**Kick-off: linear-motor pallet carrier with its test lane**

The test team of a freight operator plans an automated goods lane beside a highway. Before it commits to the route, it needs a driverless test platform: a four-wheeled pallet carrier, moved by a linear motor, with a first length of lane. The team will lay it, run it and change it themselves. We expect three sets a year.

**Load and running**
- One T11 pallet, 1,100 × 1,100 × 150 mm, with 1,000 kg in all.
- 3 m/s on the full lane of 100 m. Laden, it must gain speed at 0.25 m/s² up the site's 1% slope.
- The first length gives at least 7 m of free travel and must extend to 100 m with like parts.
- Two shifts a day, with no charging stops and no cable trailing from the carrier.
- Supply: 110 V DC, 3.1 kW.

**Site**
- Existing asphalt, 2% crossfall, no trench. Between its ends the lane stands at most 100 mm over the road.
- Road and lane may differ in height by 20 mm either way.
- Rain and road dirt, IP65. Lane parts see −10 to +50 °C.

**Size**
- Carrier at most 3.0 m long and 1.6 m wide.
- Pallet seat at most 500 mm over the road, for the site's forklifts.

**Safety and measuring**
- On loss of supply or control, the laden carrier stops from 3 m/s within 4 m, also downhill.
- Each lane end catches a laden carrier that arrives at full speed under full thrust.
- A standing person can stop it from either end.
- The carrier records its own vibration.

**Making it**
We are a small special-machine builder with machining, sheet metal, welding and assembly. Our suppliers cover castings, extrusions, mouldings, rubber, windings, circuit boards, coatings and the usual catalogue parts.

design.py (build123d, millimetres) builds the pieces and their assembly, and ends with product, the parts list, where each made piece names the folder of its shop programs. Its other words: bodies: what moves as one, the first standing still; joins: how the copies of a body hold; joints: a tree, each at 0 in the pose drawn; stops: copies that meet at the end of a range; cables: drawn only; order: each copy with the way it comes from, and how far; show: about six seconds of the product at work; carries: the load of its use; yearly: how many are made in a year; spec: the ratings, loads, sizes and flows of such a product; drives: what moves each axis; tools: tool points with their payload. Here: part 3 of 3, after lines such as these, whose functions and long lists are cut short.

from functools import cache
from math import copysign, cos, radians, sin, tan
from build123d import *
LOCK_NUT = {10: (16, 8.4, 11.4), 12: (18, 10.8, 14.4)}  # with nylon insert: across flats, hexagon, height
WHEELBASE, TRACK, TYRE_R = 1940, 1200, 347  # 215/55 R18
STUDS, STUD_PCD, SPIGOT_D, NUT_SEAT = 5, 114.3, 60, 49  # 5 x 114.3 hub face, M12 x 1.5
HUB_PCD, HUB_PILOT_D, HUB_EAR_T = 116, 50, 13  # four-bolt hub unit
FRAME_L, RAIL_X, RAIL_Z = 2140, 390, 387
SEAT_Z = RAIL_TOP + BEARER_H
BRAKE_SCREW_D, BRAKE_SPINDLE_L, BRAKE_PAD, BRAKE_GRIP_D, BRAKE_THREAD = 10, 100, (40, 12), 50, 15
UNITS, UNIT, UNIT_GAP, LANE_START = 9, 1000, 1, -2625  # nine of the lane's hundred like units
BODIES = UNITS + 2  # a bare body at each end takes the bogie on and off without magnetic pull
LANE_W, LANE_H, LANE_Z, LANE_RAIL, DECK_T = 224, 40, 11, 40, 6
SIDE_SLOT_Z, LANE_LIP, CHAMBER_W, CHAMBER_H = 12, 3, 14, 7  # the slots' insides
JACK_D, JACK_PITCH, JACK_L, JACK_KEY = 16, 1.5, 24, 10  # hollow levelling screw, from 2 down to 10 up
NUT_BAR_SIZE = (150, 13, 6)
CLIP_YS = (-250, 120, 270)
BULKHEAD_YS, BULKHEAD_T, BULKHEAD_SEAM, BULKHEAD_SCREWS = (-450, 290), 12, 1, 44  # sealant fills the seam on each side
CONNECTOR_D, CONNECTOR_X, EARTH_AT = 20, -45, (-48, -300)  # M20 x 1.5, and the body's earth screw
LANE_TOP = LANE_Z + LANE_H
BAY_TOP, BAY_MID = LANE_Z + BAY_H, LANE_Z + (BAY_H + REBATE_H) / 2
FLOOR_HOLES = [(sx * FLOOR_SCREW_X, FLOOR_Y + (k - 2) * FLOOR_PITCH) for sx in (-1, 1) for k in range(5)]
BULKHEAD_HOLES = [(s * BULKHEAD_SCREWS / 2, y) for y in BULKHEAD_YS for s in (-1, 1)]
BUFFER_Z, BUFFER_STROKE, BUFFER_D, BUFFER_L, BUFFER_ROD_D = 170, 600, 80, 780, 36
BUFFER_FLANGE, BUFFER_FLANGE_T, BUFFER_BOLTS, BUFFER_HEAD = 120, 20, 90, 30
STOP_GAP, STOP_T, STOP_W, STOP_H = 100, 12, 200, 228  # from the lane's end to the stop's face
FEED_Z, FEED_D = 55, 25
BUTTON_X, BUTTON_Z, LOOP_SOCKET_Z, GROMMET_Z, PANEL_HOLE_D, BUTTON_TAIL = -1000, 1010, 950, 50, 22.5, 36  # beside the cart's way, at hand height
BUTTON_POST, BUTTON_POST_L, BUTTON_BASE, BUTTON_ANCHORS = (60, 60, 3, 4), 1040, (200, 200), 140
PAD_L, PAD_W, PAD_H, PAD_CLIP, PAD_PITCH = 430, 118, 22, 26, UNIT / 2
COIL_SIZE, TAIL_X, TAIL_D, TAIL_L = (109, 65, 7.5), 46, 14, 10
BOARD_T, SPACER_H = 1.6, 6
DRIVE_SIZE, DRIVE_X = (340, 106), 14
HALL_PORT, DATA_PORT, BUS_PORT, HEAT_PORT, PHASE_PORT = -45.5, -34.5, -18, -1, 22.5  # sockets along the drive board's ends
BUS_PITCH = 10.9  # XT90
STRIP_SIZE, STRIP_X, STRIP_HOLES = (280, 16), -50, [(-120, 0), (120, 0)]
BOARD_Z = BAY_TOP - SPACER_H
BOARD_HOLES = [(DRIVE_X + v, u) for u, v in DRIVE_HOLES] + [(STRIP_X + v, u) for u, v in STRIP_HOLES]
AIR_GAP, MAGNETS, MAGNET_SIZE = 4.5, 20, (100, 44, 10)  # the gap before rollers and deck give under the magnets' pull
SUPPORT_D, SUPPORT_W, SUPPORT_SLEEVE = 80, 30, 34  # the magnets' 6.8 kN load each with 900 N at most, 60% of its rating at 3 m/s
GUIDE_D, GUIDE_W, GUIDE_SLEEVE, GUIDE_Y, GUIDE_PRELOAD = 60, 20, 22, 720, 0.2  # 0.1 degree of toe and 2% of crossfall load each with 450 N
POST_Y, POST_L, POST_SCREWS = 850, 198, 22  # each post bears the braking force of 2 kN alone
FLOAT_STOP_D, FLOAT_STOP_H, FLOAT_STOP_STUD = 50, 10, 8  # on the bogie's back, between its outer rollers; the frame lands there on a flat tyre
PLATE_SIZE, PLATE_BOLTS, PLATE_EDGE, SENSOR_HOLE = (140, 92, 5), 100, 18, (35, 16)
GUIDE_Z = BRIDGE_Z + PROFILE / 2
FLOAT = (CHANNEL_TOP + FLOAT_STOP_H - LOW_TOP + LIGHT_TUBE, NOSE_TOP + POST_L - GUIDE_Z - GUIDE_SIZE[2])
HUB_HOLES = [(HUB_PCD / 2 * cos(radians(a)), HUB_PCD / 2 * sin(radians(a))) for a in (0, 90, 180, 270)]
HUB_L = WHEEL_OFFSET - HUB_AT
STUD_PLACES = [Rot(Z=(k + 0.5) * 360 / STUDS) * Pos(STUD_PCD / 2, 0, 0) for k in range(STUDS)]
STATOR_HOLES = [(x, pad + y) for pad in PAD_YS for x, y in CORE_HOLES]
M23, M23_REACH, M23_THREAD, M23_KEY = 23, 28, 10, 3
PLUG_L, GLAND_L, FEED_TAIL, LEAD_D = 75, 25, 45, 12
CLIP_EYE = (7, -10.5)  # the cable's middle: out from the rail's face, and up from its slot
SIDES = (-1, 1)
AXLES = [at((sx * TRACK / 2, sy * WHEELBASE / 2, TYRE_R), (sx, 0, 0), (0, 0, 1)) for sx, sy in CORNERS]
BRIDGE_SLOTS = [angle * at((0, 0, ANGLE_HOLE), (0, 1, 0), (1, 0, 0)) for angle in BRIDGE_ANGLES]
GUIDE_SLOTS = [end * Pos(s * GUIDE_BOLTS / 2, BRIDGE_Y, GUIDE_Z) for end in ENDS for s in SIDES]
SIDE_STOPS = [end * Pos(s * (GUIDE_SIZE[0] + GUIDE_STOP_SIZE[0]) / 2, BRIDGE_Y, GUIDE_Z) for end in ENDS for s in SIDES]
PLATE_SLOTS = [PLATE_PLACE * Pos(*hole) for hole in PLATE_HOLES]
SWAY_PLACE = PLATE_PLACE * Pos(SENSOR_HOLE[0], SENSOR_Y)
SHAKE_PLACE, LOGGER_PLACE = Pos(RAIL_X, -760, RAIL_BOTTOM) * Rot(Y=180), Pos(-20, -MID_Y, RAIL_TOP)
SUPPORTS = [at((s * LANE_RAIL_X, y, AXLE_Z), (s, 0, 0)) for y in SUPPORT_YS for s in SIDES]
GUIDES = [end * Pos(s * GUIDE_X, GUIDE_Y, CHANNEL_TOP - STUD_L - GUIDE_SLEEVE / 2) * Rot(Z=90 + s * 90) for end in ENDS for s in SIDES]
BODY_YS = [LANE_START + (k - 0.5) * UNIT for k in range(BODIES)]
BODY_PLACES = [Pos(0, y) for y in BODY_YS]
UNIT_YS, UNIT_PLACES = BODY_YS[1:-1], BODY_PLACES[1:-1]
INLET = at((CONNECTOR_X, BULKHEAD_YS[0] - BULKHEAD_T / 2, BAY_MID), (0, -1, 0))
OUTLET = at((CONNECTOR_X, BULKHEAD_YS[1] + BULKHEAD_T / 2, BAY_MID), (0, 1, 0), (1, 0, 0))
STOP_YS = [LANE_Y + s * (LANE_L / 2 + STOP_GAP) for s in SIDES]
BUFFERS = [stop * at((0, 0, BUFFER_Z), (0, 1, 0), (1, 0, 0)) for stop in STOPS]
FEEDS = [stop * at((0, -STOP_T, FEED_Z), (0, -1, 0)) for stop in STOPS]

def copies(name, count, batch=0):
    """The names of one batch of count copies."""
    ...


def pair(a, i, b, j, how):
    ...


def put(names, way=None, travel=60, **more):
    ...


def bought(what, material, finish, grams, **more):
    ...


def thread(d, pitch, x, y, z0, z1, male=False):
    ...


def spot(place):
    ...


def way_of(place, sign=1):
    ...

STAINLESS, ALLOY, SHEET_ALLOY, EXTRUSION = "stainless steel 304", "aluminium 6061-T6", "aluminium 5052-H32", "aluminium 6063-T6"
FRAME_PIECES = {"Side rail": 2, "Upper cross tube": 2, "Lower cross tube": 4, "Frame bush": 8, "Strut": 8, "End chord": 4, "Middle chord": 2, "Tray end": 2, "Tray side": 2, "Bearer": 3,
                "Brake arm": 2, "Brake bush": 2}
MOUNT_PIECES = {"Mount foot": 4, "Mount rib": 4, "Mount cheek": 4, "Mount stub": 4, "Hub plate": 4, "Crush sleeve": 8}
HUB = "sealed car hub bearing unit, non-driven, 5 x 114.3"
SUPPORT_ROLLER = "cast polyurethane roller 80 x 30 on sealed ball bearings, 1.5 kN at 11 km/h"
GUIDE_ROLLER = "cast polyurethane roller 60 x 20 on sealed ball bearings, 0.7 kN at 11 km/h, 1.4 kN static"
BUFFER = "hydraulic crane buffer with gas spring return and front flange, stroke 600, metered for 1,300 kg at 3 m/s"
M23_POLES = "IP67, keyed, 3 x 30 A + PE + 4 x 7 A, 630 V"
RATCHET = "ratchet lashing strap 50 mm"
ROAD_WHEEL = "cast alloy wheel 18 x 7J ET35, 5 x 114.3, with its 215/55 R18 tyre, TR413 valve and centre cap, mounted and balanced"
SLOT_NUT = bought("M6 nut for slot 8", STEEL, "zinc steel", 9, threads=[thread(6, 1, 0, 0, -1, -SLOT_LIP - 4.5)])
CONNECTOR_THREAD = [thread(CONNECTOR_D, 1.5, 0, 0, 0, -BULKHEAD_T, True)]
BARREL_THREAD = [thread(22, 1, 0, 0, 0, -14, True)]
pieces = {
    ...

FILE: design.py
    "Bus gland": bought("cable gland M20 x 1.5, IP68, for 12 mm cable", "PA6", "black plastic", 12, threads=CONNECTOR_THREAD),
    "Feed socket": bought(f"M23 cable socket for panel mounting, M25 x 1.5, {M23_POLES}", "zinc", "chrome", 130, threads=[thread(FEED_D, 1.5, 0, 0, 0, -2 * STOP_T, True)]),
    "Feed nut": bought("gland lock nut M25 x 1.5", "brass C360", "chrome", 12, threads=[thread(FEED_D, 1.5, 0, 0, 0, 5)]),
    "Levelling screw": bought("hollow levelling screw M16 x 1.5 x 24, 10 mm hexagon through, nylon patch", STAINLESS, "stainless steel", 21, threads=[thread(JACK_D, JACK_PITCH, 0, 0, 0, JACK_L, True)]),
    # An anchor's grams are those of what stands over the road.
    "Road screw": bought("screw anchor 7.5 x 160, low head, set in resin, 3 kN", STAINLESS, "stainless steel", 22),
    **dict.fromkeys(("Stop anchor", "Button anchor"), bought("screw anchor 12 x 200, flanged hexagon head, set in resin, 8 kN", "steel", "zinc steel", 35)),
    "Shoulder screw": bought("shoulder screw M5, shoulder 7 x 6, as DIN 923", STAINLESS, "stainless steel", 4, threads=[thread(5, 0.8, 0, 0, 0, -NUT_BAR_SIZE[2], True)]),
    "Cable clip": bought("cable clip for slot 8", "PA6", "black plastic", 2),
    "Buffer": bought(BUFFER, "steel", "dark grey paint", 24000), "Buffer rod": bought(BUFFER, "steel", "chrome", 7000),
    "Float stop": bought("rubber buffer 50 x 10 with M8 stud", "rubber NR", "black rubber", 55, threads=[thread(8, 1.25, 0, 0, 0, -FLOAT_STOP_STUD, True)]),
    "Mount nut": bought("full-height nylon-insert lock nut M10, ISO 7040, class 10", "steel", "zinc steel", 12, threads=[thread(10, 1.5, 0, 0, 0, LOCK_NUT[10][1])]),
    "Toe shim": bought("tapered full-contact toe shim for a four-bolt hub", STAINLESS, "stainless steel", 70),
    "Tube plug": bought("ribbed plug for square tube 60 x 3", "HDPE", "black plastic", 18),
    "Grommet": bought("cable grommet for a 22 mm hole", "rubber EPDM", "black rubber", 3),
    "Cable tie": bought("cable tie 5 x 250", "PA6", "black plastic", 2),
    "Brake screw": bought("levelling foot M10 x 100 with swivelling, rubber-faced pad 40", "steel", "zinc steel", 130, threads=[thread(BRAKE_SCREW_D, 1.5, 0, 0, 0, -BRAKE_SPINDLE_L, True)]),
    "Brake spring": bought("compression spring 15 x 1.5 x 40, 4 working coils", STAINLESS, "stainless steel", 4),
    "Brake grip": bought("star grip 50 with blind M10 thread", "PA6", "black plastic", 45, threads=[thread(BRAKE_SCREW_D, 1.5, 0, 0, 0, -BRAKE_THREAD)]),
    "Stop button": bought("emergency stop button 22 mm, IP67 front and back, two NC contacts 24 V 2 A", "PA6", "red plastic", 50, threads=BARREL_THREAD),
    "Loop socket": bought("M12 panel socket, 4 pins, IP67, for a 22 mm hole", "PA6", "black plastic", 25, threads=BARREL_THREAD),
    "Button nut": bought("ring nut M22 x 1", "PA6", "black plastic", 3, threads=[thread(22, 1, 0, 0, 0, 6)]),
    "Underlay": bought("white polyethylene ground sheet 1 mm", "HDPE", "white plastic", 6400),
    "Support roller sleeve": bought(SUPPORT_ROLLER, "steel", "steel", 60), "Support roller": bought(SUPPORT_ROLLER, "TPU", "#45454a plastic", 260),
    "Guide roller sleeve": bought(GUIDE_ROLLER, "steel", "steel", 35), "Guide roller": bought(GUIDE_ROLLER, "TPU", "#45454a plastic", 95),
    "Slot nut": SLOT_NUT, "Rail nut": SLOT_NUT,
    "Hub body": bought(HUB, "steel", "blackened steel", 1600, threads=[thread(12, 1.75, x, y, 0, HUB_EAR_T) for x, y in HUB_HOLES]),
    "Hub flange": bought(HUB, "steel", "blackened steel", 1900, threads=[thread(12, 1.5, *spot(p)[:2], HUB_L + 34, HUB_L, True) for p in STUD_PLACES]),
    "Wheel": bought(ROAD_WHEEL, "aluminium A356", "aluminium", 10000, inside="black paint"),
    "Tyre": bought(ROAD_WHEEL, "rubber NR", "#26262a rubber", 11800),
    "Valve": bought(ROAD_WHEEL, "rubber EPDM", "black rubber", 9),
    "Wheel nut": bought("closed wheel nut M12 x 1.5, 60 degree seat", "steel", "chrome", 45, threads=[thread(12, 1.5, 0, 0, 0, 25)]),
    "Centre cap": bought(ROAD_WHEEL, "ABS", "black plastic", 18),
    "Accelerometer": bought("three-axis accelerometer, 5 V 5 mA", "stainless steel 304", "stainless steel", 45, threads=[thread(5, 0.8, 0, 0, 0, 9)]),
    "Logger": bought("sealed vibration logger IP67 with its own battery, 5 V sensor supply", "ABS", "dark grey plastic", 350),
    "Pallet": bought("plastic pallet T11, 1100 x 1100 x 150", "PP", "#55585a plastic", 16000, prop=True),
    "Ballast block": bought("ballast block 12.5 kg, concrete in a plastic shell", "HDPE", "#4f9444 plastic", 12500, prop=True),
    "Pole": bought("aluminium tube 25 x 1.5", EXTRUSION, "aluminium", 225, prop=True),
    "Girth strap": bought("lashing strap 50 mm", "fabric", "#eeb062 plastic", 300, prop=True),
    "Lashing strap": bought(RATCHET, "fabric", "#eeb062 plastic", 250, prop=True),
    "Strap sleeve": bought("strap wear pad", "fabric", "#dfe272 plastic", 40, prop=True),
    "Ratchet": bought(RATCHET, "steel", "#8d8a62 paint", 900, prop=True),
    "Webbing roll": bought(RATCHET, "fabric", "#eeb062 plastic", 70, prop=True),
    "Webbing tail": bought(RATCHET, "fabric", "#eeb062 plastic", 300, prop=True),
    "Webbing hank": bought("free end of the girth strap", "fabric", "#eeb062 plastic", 900, prop=True),
}

BOGIE = {"Bogie channel": 1, "Gap shim": 1, "Back iron": 1, "Magnet grid": 1, "Magnet": MAGNETS, "Magnet cover": 1, "Cover screw": 4, "Iron screw": 8,
         "Support roller sleeve": len(SUPPORTS), "Support axle": len(SUPPORTS), "Nose plate": 2, "Nose screw": 8, "Guide stud": 2, "Eccentric stud": 2, "Stud screw": 4,
         "Guide roller sleeve": 4, "Guide axle": 4, "Scraper": 2, "Scraper screw": 4, "Post": 2, "Post screw": 8,
         "Float stop": 2, "Post cap": 2, "Post cap screw": 2}
CARRIER = {**FRAME_PIECES, **MOUNT_PIECES, "Mount bolt": 8, "Mount washer": 8, "Mount nut": 8, "Toe shim": 4, "Hub body": 4, "Hub bolt": 16, "Subframe rail": 2,
           "Clamp bracket": 4, "Clamp screw": 4, "Bridge": 2, "Bridge angle": 8, "Bridge screw": 16, "Post guide": 2, "Guide screw": 4, "Subframe washer": 4, "Slot nut": 30,
           "Brake screw": 2, "Brake spring": 2, "Brake grip": 2,
           "Rail nut": 8, "Rail screw": 4, "Rail end washer": 4, "Rail end screw": 4, "Guide stop": 4, "Guide stop screw": 4,
           "Sensor plate": 1, "Plate screw": 2, "Accelerometer": 2, "Accelerometer screw": 1, "Logger": 1, "Cable tie": 1, "Pallet": 1, "Ballast block": 32, "Pole": 12,
           "Girth strap": 1, "Strap sleeve": 1, "Lashing strap": 2, "Ratchet": 2, "Webbing roll": 2, "Webbing tail": 1, "Webbing hank": 1}
WHEEL = {"Hub flange": 1, "Wheel": 1, "Tyre": 1, "Valve": 1, "Wheel nut": STUDS, "Centre cap": 1}
WHEEL_NAMES = ["near left wheel", "near right wheel", "far left wheel", "far right wheel"]
BUFFER_NAMES = ["near buffer", "far buffer"]
SUPPORT_NAMES, GUIDE_NAMES = [f"support roller {k + 1}" for k in range(len(SUPPORTS))], [f"guide roller {k + 1}" for k in range(4)]


def members(counts, batch=0):
    return [copy for name, count in counts.items() for copy in copies(name, count, batch)]


bodies = {
    "lane": ["Lane body-1"], "bogie": members(BOGIE), "carrier": members(CARRIER),
    **{name: members(WHEEL, k) for k, name in enumerate(WHEEL_NAMES)},
    **{name: copies("Support roller", 1, k) for k, name in enumerate(SUPPORT_NAMES)},
    **{name: copies("Guide roller", 1, k) for k, name in enumerate(GUIDE_NAMES)},
    **{name: copies("Buffer rod", 1, k) for k, name in enumerate(BUFFER_NAMES)},
}

# All frame and mount seams are TIG welds, those of the lane ends MAG fillets. The frame is too long for the passivating tank, so its seams are pickled with paste.
# Stator trays and bulkheads are bedded in silicone, which closes every hole in the deck.
joins = [
    *[pair("Strut", 2 * f + s, "Lower cross tube", f, "weld") for f in range(4) for s in range(2)],
    *[pair("Strut", 2 * f + s, "Side rail", s, "weld") for f in range(4) for s in range(2)],
    *[pair("Frame bush", k, "Lower cross tube", k // 2, "weld") for k in range(8)],
    *[pair("Upper cross tube", e, "Side rail", s, "weld") for e in range(2) for s in range(2)],
    *[pair("End chord", 2 * e + s, "Lower cross tube", 2 * e + f, "weld") for e in range(2) for s in range(2) for f in range(2)],
    *[pair("Middle chord", s, "Lower cross tube", f, "weld") for s in range(2) for f in (1, 2)],
    *[pair("Tray end", e, other, s, "weld") for e in range(2) for s in range(2) for other in ("Tray side", "Side rail")],
    *[pair("Bearer", b, other, s, "weld") for b in range(3) for s in range(2) for other in ("Tray side", "Side rail")],
    *[pair("Brake arm", k, other, n, "weld") for k in range(2) for other, n in (("Side rail", 0), ("Tray end", k), ("Brake bush", k))],
    # The spring pushes the grip off the bush, which draws the pad against the bush and loads the thread
    *[pair(a, k, "Brake bush", k, "clamp") for k in range(2) for a in ("Brake screw", "Brake spring")],
    *[pair(a, k, b, k, "weld") for k in range(4) for a, b in (
        ("Mount foot", "Mount cheek"), ("Mount rib", "Mount cheek"), ("Mount rib", "Mount foot"), ("Mount stub", "Mount cheek"), ("Mount stub", "Hub plate"))],
    *[pair(a, k, b, k, "weld") for k in range(2) for a, b in (("End stop", "Stop base"), ("Button post", "Button base"))],
    *[pair("Stop rib", k, other, k // 2, "weld") for k in range(4) for other in ("End stop", "Stop base")],
    *[pair(a, k, "Button post", k, how) for k in range(2) for a, how in (("Tube plug", "press"), ("Grommet", "snap"))],
    *[pair("Dowel", k, "Lane body", k // 2, "press") for k in range(2 * BODIES - 2)],
    *[pair("Magnet", k, "Back iron", 0, "glue") for k in range(MAGNETS)], pair("Magnet grid", 0, "Back iron", 0, "glue"),
    *[pair("Stator potting", k, other, k, "glue") for k in range(2 * UNITS) for other in ("Stator tray", "Stator core", "Coil pack")],
    *[pair("Stator tray", k, "Lane body", k // 2 + 1, "glue") for k in range(2 * UNITS)],
    *[pair("Heat pad", k, "Lane body", k // 2 + 1, "glue") for k in range(2 * UNITS)],
    *[pair("Floor gasket", k, "Lane floor", k, "glue") for k in range(UNITS)],
    *[pair("Bulkhead", k, "Lane body", k // 2 + 1, "glue") for k in range(2 * UNITS)],
    # The clips' feet wedge in the rail's slot; they are drawn a plain fit
    *[pair("Cable clip", k, "Lane body", k // len(CLIP_YS), "clamp") for k in range(BODIES * len(CLIP_YS))],
    pair("Accelerometer", 1, "Side rail", 1, "glue"), pair("Logger", 0, "Bearer", 0, "glue"), pair("Cable tie", 0, "Side rail", 1, "tie"),
    *[pair("Pallet", 0, "Bearer", k, "rests") for k in range(3)],
    *[pair("Ballast block", k, "Pallet", 0, "rests") for k in range(16)],
    *[pair("Ballast block", k + 16, "Ballast block", k, "rests") for k in range(16)],
    *[pair("Pole", k, "Pallet", 0, "rests") for k in range(12)],
    *[pair("Lashing strap", k, "Pallet", 0, "tie") for k in range(2)],
    *[pair("Girth strap", 0, "Ballast block", k, "tie") for k in (0, 3, 12, 15)], pair("Strap sleeve", 0, "Girth strap", 0, "sew"),
    *[pair("Webbing hank", 0, "Ballast block", k, "rests") for k in (21, 22, 27)],
]

REACH = BUFFER_FLANGE_T + BUFFER_STROKE + BUFFER_HEAD + FRAME_L / 2
TRAVEL = (STOP_YS[0] + REACH, STOP_YS[1] - REACH)
joints = [
    {"name": "travel", "type": "slide", "on": "lane", "moves": "bogie", "at": [0, 0, LANE_TOP], "axis": [0, 1, 0], "range": list(TRAVEL), "lifts_off": True},
    # The carrier stands on its tyres and moves on the posts as they flatten; its little pitch and roll have no joint
    {"name": "float", "type": "slide", "on": "bogie", "moves": "carrier", "at": [0, -POST_Y, GUIDE_Z], "axis": [0, 0, 1], "range": list(FLOAT)},
    *[{"name": name, "type": "hinge", "on": "carrier", "moves": name, "at": spot(axle), "axis": [-1, 0, 0]} for name, axle in zip(WHEEL_NAMES, AXLES)],
    *[{"name": name, "type": "hinge", "on": "bogie", "moves": name, "at": spot(place), "axis": [-1, 0, 0]} for name, place in zip(SUPPORT_NAMES, SUPPORTS)],
    *[{"name": name, "type": "hinge", "on": "bogie", "moves": name, "at": spot(place), "axis": [0, 0, 1]} for name, place in zip(GUIDE_NAMES, GUIDES)],
    *[{"name": name, "type": "slide", "on": "lane", "moves": name, "at": spot(place), "axis": way_of(place, -1), "range": [0, BUFFER_STROKE]} for name, place in zip(BUFFER_NAMES, BUFFERS)],
]

ABOVE, BELOW, NEAR, FAR = (0, 0, 1), (0, 0, -1), (0, -1, 0), (0, 1, 0)
LEFT_RIGHT, NEAR_FAR = [(-1, 0, 0), (1, 0, 0)], [NEAR, FAR]


def one(name, k=0):
    return copies(name, 1, k)


def by_side(names, ways, travel=60, run=1):
    """A step for each way; the copies take turns in runs of this length."""
    return [put([n for k, n in enumerate(names) if k // run % len(ways) == w], way, travel) for w, way in enumerate(ways)]

def motor_unit(k):
    """What goes into the body of a powered unit; its stators are potted first."""
    stators = [{"group": f"stator {n + 1}", "steps": [
        put(one("Stator tray", n)), put(one("Stator core", n), ABOVE), put(one("Coil pack", n), ABOVE), put(one("Stator potting", n), in_place="poured"),
    ]} for n in (2 * k, 2 * k + 1)]
    return stators, [
        put(copies("Bulkhead", 2, k), BELOW), put(copies("Bulkhead screw", len(BULKHEAD_HOLES), k), ABOVE), *[put(["@" + stator["group"]], ABOVE) for stator in stators],
        put(copies("Stator screw", len(STATOR_HOLES), k), BELOW), put(copies("Board spacer", len(BOARD_HOLES), k) + copies("Heat pad", 2, k), BELOW),
        put(one("Drive board", k) + one("Sensor strip", k), BELOW), put(copies("Board screw", len(BOARD_HOLES), k), BELOW),
        put(one("Bus socket", k), NEAR), put(one("Bus gland", k), FAR), put(one("Earth washer", k), BELOW), put(one("Earth screw", k), BELOW),
        put(one("Floor gasket", k), BELOW), put(one("Lane floor", k), BELOW), put(copies("Floor screw", len(FLOOR_HOLES), k), BELOW), put(one("Bus plug", k), NEAR),
    ]


def lane_unit(k):
    """The lead of the unit before is plugged in across a hand's gap. Then the unit is pushed onto its dowels, levelled, and screwed down."""
    stators, motor = motor_unit(k - 1) if 0 < k <= UNITS else ([], [])
    unit = {"group": f"unit {k + 1}", "steps": [
        put(one("Lane body", k)), *([put(copies("Dowel", 2, k), FAR)] if k <= UNITS else []), *motor, put(copies("Levelling screw", 4, k), BELOW),
    ]}
    bars = [put(copies("Nut bar", 2, k - 1), FAR, UNIT + 100)] if k else []
    clips = [put([clip], FAR, UNIT / 2 - y + 20) for clip, y in zip(copies("Cable clip", len(CLIP_YS), k), CLIP_YS)]
    plates = [*by_side(copies("Joining plate", 2, k - 1), LEFT_RIGHT),
              *by_side(copies("Joining screw", 6, k - 1) + copies("Shoulder screw", 6, k - 1), LEFT_RIGHT, run=3)] if k else []
    return [*stators, unit, {"put": [f"@unit {k + 1}"], "path": [[0, 100, 0], [0, 0, 100]]}, *bars, *clips,
            *by_side(copies("Levelling foot", 4, k), LEFT_RIGHT, 80), put(copies("Road screw", 4, k), ABOVE, 170), *plates]


def lane_end(k):
    out, back, left = NEAR_FAR[k], NEAR_FAR[1 - k], LEFT_RIGHT[0]
    return [
        {"group": f"end stop {k + 1}", "steps": [
            put(one("Stop base", k)), put(one("End stop", k), ABOVE), put(copies("Stop rib", 2, k), ABOVE, STOP_H),
            put(one("Buffer", k) + one("Buffer rod", k), back, BUFFER_L + 50), put(copies("Buffer screw", 4, k), back), put(copies("Buffer nut", 4, k), out),
            put(one("Feed socket", k), out), put(one("Feed nut", k), back)]},
        put([f"@end stop {k + 1}"], ABOVE, 100), put(copies("Stop anchor", 4, k), ABOVE, 210),
        {"group": f"button stand {k + 1}", "steps": [
            put(one("Button base", k)), put(one("Button post", k), ABOVE), put(one("Grommet", k), LEFT_RIGHT[1]),
            *[step for name, nut in (("Loop socket", k + 2), ("Stop button", k))
              for step in (put(one(name, k), left), {"put": one("Button nut", nut), "path": [[BUTTON_TAIL, 0, 0], [0, 0, 150]]})],
            put(one("Tube plug", k), ABOVE)]},
        put([f"@button stand {k + 1}"], ABOVE), put(copies("Button anchor", 4, k), ABOVE, 210),
    ]


def rollers(name, numbers, way):
    return [put(one(name + " sleeve", k) + one(name, k), way) for k in numbers]


def corner(k):
    out, inward = LEFT_RIGHT[k % 2], LEFT_RIGHT[1 - k % 2]
    return [
        {"group": f"mount {k + 1}", "steps": [put(one("Mount cheek", k)), put(one("Mount foot", k), inward), put(one("Mount rib", k), inward),
                                              put(one("Mount stub", k), out), put(one("Hub plate", k), out), put(one("Toe shim", k), out),
                                              put(one("Hub body", k) + one("Hub flange", k), out),
                                              *[{"put": [bolt], "path": [[35 * v for v in inward], list((AXLES[k] * Pos(2 * x, 2 * y)).position - AXLES[k].position)]}
                                                for bolt, (x, y) in zip(copies("Hub bolt", 4, k), HUB_HOLES)]]},
    ]


def fit_corner(k):
    out = LEFT_RIGHT[k % 2]
    return [
        *[put([sleeve], NEAR_FAR[k // 2], 180) for sleeve in copies("Crush sleeve", 2, k)[::1 if k // 2 else -1]],
        put([f"@mount {k + 1}"], out, 100), put(copies("Mount bolt", 2, k), BELOW, 100), put(copies("Mount washer", 2, k), ABOVE), put(copies("Mount nut", 2, k), ABOVE),
        put(one("Wheel", k) + one("Tyre", k) + one("Valve", k) + one("Centre cap", k), out, 220), put(copies("Wheel nut", STUDS, k), out, 80),
    ]


# Every screw without a lock nut goes in with medium thread locker, but for the wheel nuts and the brake screws in their bushes. The road is drilled through the levelling
# screws once a unit is in line: 1 kN at the posts lifts a rail with 1.6 kN, and the unit's 0.3 mm of heat growth stays within the screws' play.
# The bogie is set down on the bare body, 140 mm short of the first iron, and rolled on from there with the rollers beside its magnets on the rails.
order = [
    put(["Underlay-1"]),
    *[step for k in range(BODIES) for step in lane_unit(k)],
    {"group": "magnet array", "steps": [
        put(["Back iron-1"]), put(["Magnet grid-1"], BELOW), put(copies("Magnet", MAGNETS), BELOW), put(["Magnet cover-1"], BELOW),
        *by_side(copies("Cover screw", 4), LEFT_RIGHT, run=2),
    ]},
    {"group": "bogie", "steps": [
        put(["Bogie channel-1"]), put(["Gap shim-1"], BELOW), put(["@magnet array"], BELOW), put(copies("Iron screw", 8), ABOVE),
        *[step for side, way in enumerate(LEFT_RIGHT) for step in rollers("Support roller", range(side, len(SUPPORTS), 2), way)],
        *by_side(copies("Support axle", len(SUPPORTS)), LEFT_RIGHT),
        *by_side(copies("Scraper", 2), NEAR_FAR), *by_side(copies("Scraper screw", 4), NEAR_FAR, run=2),
        put(copies("Nose plate", 2), ABOVE), put(copies("Nose screw", 8), ABOVE),
        put(copies("Guide stud", 2) + copies("Eccentric stud", 2), BELOW), put(copies("Stud screw", 4), ABOVE),
        *rollers("Guide roller", range(4), BELOW), put(copies("Guide axle", 4), BELOW),
        put(copies("Post", 2), ABOVE), put(copies("Post screw", 8), BELOW),
        put(copies("Float stop", 2), ABOVE),
    ]},
    {"put": ["@bogie"], "path": [[0, BODY_YS[0] - 100, 0], [0, 0, 100]]},
    *lane_end(0), *lane_end(1),
    *[step for k in range(4) for step in corner(k)],
    {"group": "carrier", "steps": [
        put(["Lower cross tube-1"]), put(copies("End chord", 2), ABOVE), put(["Lower cross tube-2"], FAR), put(copies("Middle chord", 2), ABOVE),
        put(["Lower cross tube-3"], FAR), put(copies("End chord", 2, 1), ABOVE), put(["Lower cross tube-4"], FAR),
        put(copies("Strut", 8), ABOVE), put(copies("Side rail", 2), ABOVE), put(copies("Upper cross tube", 2), ABOVE),
        put(copies("Bearer", 3), ABOVE), put(copies("Tray end", 2), ABOVE), *by_side(copies("Tray side", 2), LEFT_RIGHT),
        put(copies("Brake arm", 2), LEFT_RIGHT[0]), *by_side(copies("Brake bush", 2), NEAR_FAR),
        put(copies("Frame bush", 8), BELOW), put(copies("Subframe rail", 2), ABOVE, 100),
        put(copies("Rail nut", 2, 1), NEAR, 720), put(copies("Rail nut", 2, 2), FAR, 720), put(copies("Rail nut", 2), NEAR, 90), put(copies("Rail nut", 2, 3), FAR, 90),
        *by_side(copies("Slot nut", 4), NEAR_FAR, run=2), *by_side(copies("Clamp bracket", 4), NEAR_FAR, run=2),
        put(copies("Rail end washer", 4), BELOW), put(copies("Rail screw", 4) + copies("Rail end screw", 4) + copies("Clamp screw", 4), BELOW, 70),
        *by_side(copies("Slot nut", 4, 1), NEAR_FAR, 380, run=2), *by_side(copies("Slot nut", 4, 2), NEAR_FAR, 380, run=2), put(copies("Bridge", 2), ABOVE),
        *[put([nut], LEFT_RIGHT[slot.position.X > 0], 170) for nut, slot in zip(copies("Slot nut", 30)[12:], GUIDE_SLOTS + PLATE_SLOTS + BRIDGE_SLOTS + SIDE_STOPS)],
        put(copies("Bridge angle", 8), ABOVE), put(copies("Bridge screw", 8), ABOVE),
        *by_side(copies("Bridge screw", 4, 2), NEAR_FAR[::-1], run=2), *by_side(copies("Bridge screw", 4, 3), NEAR_FAR, run=2),
        put(copies("Post guide", 2), ABOVE), put(copies("Subframe washer", 4), ABOVE), put(copies("Guide screw", 4), ABOVE),
        put(copies("Guide stop", 4), ABOVE), put(copies("Guide stop screw", 4), ABOVE),
        put(["Sensor plate-1"], FAR), put(copies("Plate screw", 2), FAR), put(["Accelerometer-1"], FAR), put(["Accelerometer screw-1"], NEAR),
        put(["Accelerometer-2", "Logger-1"], BELOW), put(["Cable tie-1"], in_place="tied"),
        *by_side(copies("Brake screw", 2), NEAR_FAR, 110), *by_side(copies("Brake spring", 2), NEAR_FAR[::-1]), *by_side(copies("Brake grip", 2), NEAR_FAR[::-1], 30),
        *[step for k in range(4) for step in fit_corner(k)],
    ]},
    put(["@carrier"], ABOVE, 350), put(copies("Post cap", 2), ABOVE), put(copies("Post cap screw", 2), ABOVE),
    put(["Pallet-1"], ABOVE, 100), put(copies("Ballast block", 16), ABOVE), put(copies("Ballast block", 16, 1), ABOVE), put(copies("Pole", 12), ABOVE, 300),
    put(["Girth strap-1"], in_place="tied"), put(["Strap sleeve-1"], LEFT_RIGHT[0]), put(copies("Lashing strap", 2), in_place="threaded"),
    *[put(one("Ratchet", k) + one("Webbing roll", k), ABOVE) for k in range(2)], put(["Webbing tail-1"], ABOVE), put(["Webbing hank-1"], ABOVE),
]


def cable(d, colour, body, points, shift=0):
    return {"d": d, "finish": f"{colour} rubber", "through": [[body, [x, y + shift, z], list(way)] for (x, y, z), way in points]}


def unit_cables(middle):
    edge, port_z, tail_z, runs = DRIVE_SIZE[0] / 2, BOARD_Z - BOARD_T - 3, LANE_TOP - TAIL_L, []
    for s, bulkhead in zip(SIDES, BULKHEAD_YS):
        out, home, pad, back = (0, s, 0), (0, -s, 0), s * PAD_PITCH / 2, bulkhead - s * BULKHEAD_T / 2
        aside = [((-66, y, BAY_MID - 8), NEAR) for y in (200, -200) if s > 0]
        runs += [
            (4, "red", [((DRIVE_X + BUS_PORT - s * BUS_PITCH / 2, s * edge, port_z - 2), out), ((CONNECTOR_X - 2.5 * s, back, BAY_MID + 2.5), out)]),
            (4, "black", [((DRIVE_X + BUS_PORT + s * BUS_PITCH / 2, s * edge, port_z - 2), out), ((CONNECTOR_X + 2.5 * s, back, BAY_MID + 2.5), out)]),
            (4, "grey", [((DRIVE_X + DATA_PORT, s * edge, port_z), out), ((CONNECTOR_X + 2.5, back, BAY_MID - 2.5), out)]),
            (4, "green", [((CONNECTOR_X - 2.5, back, BAY_MID - 2.5), home), *aside, ((EARTH_AT[0], EARTH_AT[1] + 4 * s, BAY_TOP - 2), home)]),
            (6, "orange", [((TAIL_X - 2.5, pad, tail_z), BELOW), ((TAIL_X - 4, pad - s * 25, tail_z - 22), home), ((DRIVE_X + PHASE_PORT, s * edge, port_z - 4), home)]),
            (2.5, "white", [((TAIL_X + 4.5, pad, tail_z), BELOW), ((TAIL_X + 3, pad - s * 12, tail_z - 10), home), ((DRIVE_X + HEAT_PORT, s * edge, port_z), home)]),
        ]
    turn, port = edge + 25, DRIVE_X + HALL_PORT
    runs.append((3, "blue", [((STRIP_X, STRIP_SIZE[0] / 2, port_z), FAR), ((STRIP_X - 4, turn, port_z), FAR), (((STRIP_X - 4 + port) / 2, turn + 11, port_z), (1, 0, 0)),
                             ((port, turn, port_z), NEAR), ((port, edge, port_z), NEAR)]))
    return [cable(d, colour, "lane", points, middle) for d, colour, points in runs]


LEAD_R = 42
LEAD_START, LEAD_END = spot(OUTLET * Pos(Z=GLAND_L)), spot(Pos(0, UNIT) * INLET * Pos(Z=M23_REACH + PLUG_L - M23_THREAD))


def lead(middle):
    """From a unit's gland to the next unit's plug, in one turn that gives 260 mm of slack."""
    x, y = CONNECTOR_X + LEAD_R, (LEAD_START[1] + LEAD_END[1]) / 2
    turn = [((x - LEAD_R * cos(radians(a)), y + LEAD_R * sin(radians(a)), BAY_MID - 9 + 13 * a / 360), (sin(radians(a)), cos(radians(a)), 0)) for a in range(0, 361, 45)]
    return cable(LEAD_D, "black", "lane", [(LEAD_START, FAR), *turn, (LEAD_END, FAR)], middle)


# Supply: 110 V DC from a cabinet (isolating supply, fuse, contactor, braking resistor, insulation monitor) at each end of the lane, into
#   Feed socket-1 and -2, and from unit to unit by a lead of 3 x 4 mm2 and two signal pairs (black) and through each drive board (red, black).
#   The laden cart takes 12 A cruising and 30 A at full thrust and speed; fed from both ends, no lead or 30 A plug carries more than 25 A.
#   The loop is 16 mOhm a unit, so the middle of a hundred units still has 98 V. Each body is earthed by a screw of its own (green).
#   On each board: a 20 A fuse, 40 uF of film capacitors, a bleeder and suppressors for each bridge, and behind a 1 A fuse 12 V 0.8 A for the
#   gate drivers and brake relays, and 3.3 V 0.5 A for the logic. Nothing on the lane or the cart is on mains.
# Coil packs: one three-phase bridge each, 14 A rated and 15 A peak (orange, 3 x 2.5 mm2); their thermistors go to the controller (white).
# Brake: two relays for each pad connect it to its bridge only while the enable line and the board's controller both hold them in. At rest
#   they short its phases: about 2 kN, and 56 A at 3 m/s for the half second that the magnets cover a pad. So on loss of supply, fuse,
#   enable, CAN or controller the laden cart stops from 3 m/s in 3 m, or 3.2 m down the 1% slope. Parked, it is held by the
#   hand screws on its two left tyres.
# Hall sensors: 3.3 V and four analogue inputs of the drive board (blue). CAN and the 24 V enable line run beside the bus (grey), with a
#   return of their own, and are isolated on every board. At power-up the cart creeps until the end of its magnets passes a sensor, which homes it.
# Stop buttons: a two-channel 24 V loop (black) runs from the cabinet's safety relay into Loop socket-1, through both buttons, and out of
#   Loop socket-2 to the operator's button. The relay drops the enable line and the bus contactors at once, and the pads brake.
# Accelerometers: 5 V and signal from the battery logger on the carrier (black). No cable joins cart and lane.
LOOP_X, LOOP_Z = -LANE_W / 2 - CLIP_EYE[0], LANE_Z + SIDE_SLOT_Z + CLIP_EYE[1]
TAIL_END_X = BUTTON_X - BUTTON_POST[0] / 2 + BUTTON_TAIL


def loop_to_button(s, y):
    """From the rail's end over the road, behind the wheels' last place, and up the post."""
    out, left = (0, s, 0), LEFT_RIGHT[0]
    return [((LOOP_X, y - s * 2 * STOP_GAP, LOOP_Z), out), ((-220, y - s * STOP_GAP, 4), (-1, s, 0)), ((-450, y, 3), left), ((BUTTON_X + 220, y, 3), left),
            ((BUTTON_X + 50, y, GROMMET_Z), left), ((BUTTON_X + 20, y, GROMMET_Z), left), ((BUTTON_X - 5, y, GROMMET_Z + 25), ABOVE),
            ((BUTTON_X + 16, y + 18, LOOP_SOCKET_Z - 100), ABOVE), ((BUTTON_X + 22, y + 12, BUTTON_Z - 20), ABOVE), ((TAIL_END_X, y + 5, BUTTON_Z), left)]


cables = [
    *[run for y in UNIT_YS for run in unit_cables(y)],
    *[lead(y) for y in UNIT_YS[:-1]],
    cable(LEAD_D, "black", "lane", [(spot(FEEDS[0] * Pos(Z=-FEED_TAIL)), FAR), ((0, STOP_YS[0] + STOP_GAP + 30, BAY_MID - 4), FAR),
                                    ((CONNECTOR_X, BODY_YS[0] + 200, BAY_MID - 12), FAR), (spot(BODY_PLACES[0] * Pos(*LEAD_END)), FAR)]),
    cable(LEAD_D, "black", "lane", [(spot(UNIT_PLACES[-1] * Pos(*LEAD_START)), FAR), ((CONNECTOR_X, BODY_YS[-1] - 200, BAY_MID - 12), FAR),
                                    ((0, STOP_YS[1] - STOP_GAP - 30, BAY_MID - 4), FAR), (spot(FEEDS[1] * Pos(Z=-FEED_TAIL)), FAR)]),
    cable(5, "black", "lane", [*[(point, [-v for v in way]) for point, way in loop_to_button(-1, STOP_YS[0])[::-1]],
                               *[((LOOP_X, y + dy, LOOP_Z), FAR) for y in BODY_YS for dy in CLIP_YS], *loop_to_button(1, STOP_YS[1])]),
    *[cable(4, "black", "lane", [((TAIL_END_X, y - 4, LOOP_SOCKET_Z), LEFT_RIGHT[1]), ((TAIL_END_X + 15, y - 4, LOOP_SOCKET_Z + 15), ABOVE),
                                 ((TAIL_END_X + 15, y - 4, BUTTON_Z - 15), ABOVE), ((TAIL_END_X, y - 4, BUTTON_Z), LEFT_RIGHT[0])]) for y in STOP_YS],
    cable(4, "black", "carrier", [
        (spot(SHAKE_PLACE * Pos(22, 0, 12)), (-1, 0, 0)), ((170, -740, 384), (-1, 0.15, 0)), ((-65, -700, 378), (-1, 0.4, -0.1)), ((-110, -600, 345), (0.3, 1, -0.3)), ((30, -530, 310), (1, 0, 0)), ((150, -570, 290), (0, -1, 0)),
        ((70, -625, 290), (-1, 0, 0)), ((10, -560, 360), (0, 1, 0.8)), (spot(LOGGER_PLACE * Pos(25, -47, -16)), FAR)]),
    cable(4, "black", "carrier", [
        (spot(SWAY_PLACE * Pos(22, 0, PLATE_SIZE[2] + 12)), (-1, 0, 0)), ((-95, -720, 215), (0, 1, 0.3)), ((-60, -560, 350), (0, 1, 0.9)), (spot(LOGGER_PLACE * Pos(-25, -47, -16)), FAR)]),
]


def run_to(y):
    """The cart at y along the lane, its idle wheels and rollers turned as far as they have rolled."""
    radii = {**dict.fromkeys(WHEEL_NAMES, TYRE_R), **dict.fromkeys(SUPPORT_NAMES, SUPPORT_D / 2),
             **{name: copysign(GUIDE_D / 2, place.position.X) for name, place in zip(GUIDE_NAMES, GUIDES)}}
    return {"travel": y, **{name: round(y / radians(r), 1) for name, r in radii.items()}}


product = {
    "name": "Linear-motor pallet carrier with its lane",
    "yearly": 3,
    "pieces": pieces,
    "bodies": bodies,
    "joins": joins,
    "joints": joints,
    "stops": [
        {"joint": "travel", "at": TRAVEL[0], "between": ["Lower cross tube-1", "Buffer rod-1"]},
        {"joint": "travel", "at": TRAVEL[1], "between": ["Lower cross tube-4", "Buffer rod-2"]},
        {"joint": "float", "at": FLOAT[0], "between": ["Lower cross tube-2", "Float stop-1"]},
        {"joint": "float", "at": FLOAT[1], "between": ["Post guide-1", "Post cap-1"]},
    ],
    # Twelve coils lie under the magnets and give 62 N an ampere, with up to 50 N of cogging either way. At 14 A that is 865 N on average,
    # less 150 N of roller and eddy drag at 3 m/s, for which a phase needs 52 V; the bus gives 59 V at its feeds and 52.7 V at mid-lane.
    "drives": [{"joint": "travel", "by": ["Coil pack-5", "Magnet-6"], "rated": 650, "peak": 800, "speed": 3000, "brake": False}],
    "tools": [{"on": "Bearer-2", "at": [0, 0, SEAT_Z], "payload_kg": 1000}],
    "carries": [{"on": copies("Bearer", 3), "newtons": 9810}],
    "cables": cables,
    "order": order,
    "show": [
        {"move": run_to(-1400), "seconds": 2.5},
        {"move": run_to(2600), "seconds": 4.5},
    ],
    "spec": {"grams": 257000 + 21000 * UNITS + 2 * (9000 + 62000) + 6000, "volts": 110, "watts": 3100, "ip": 65},
}
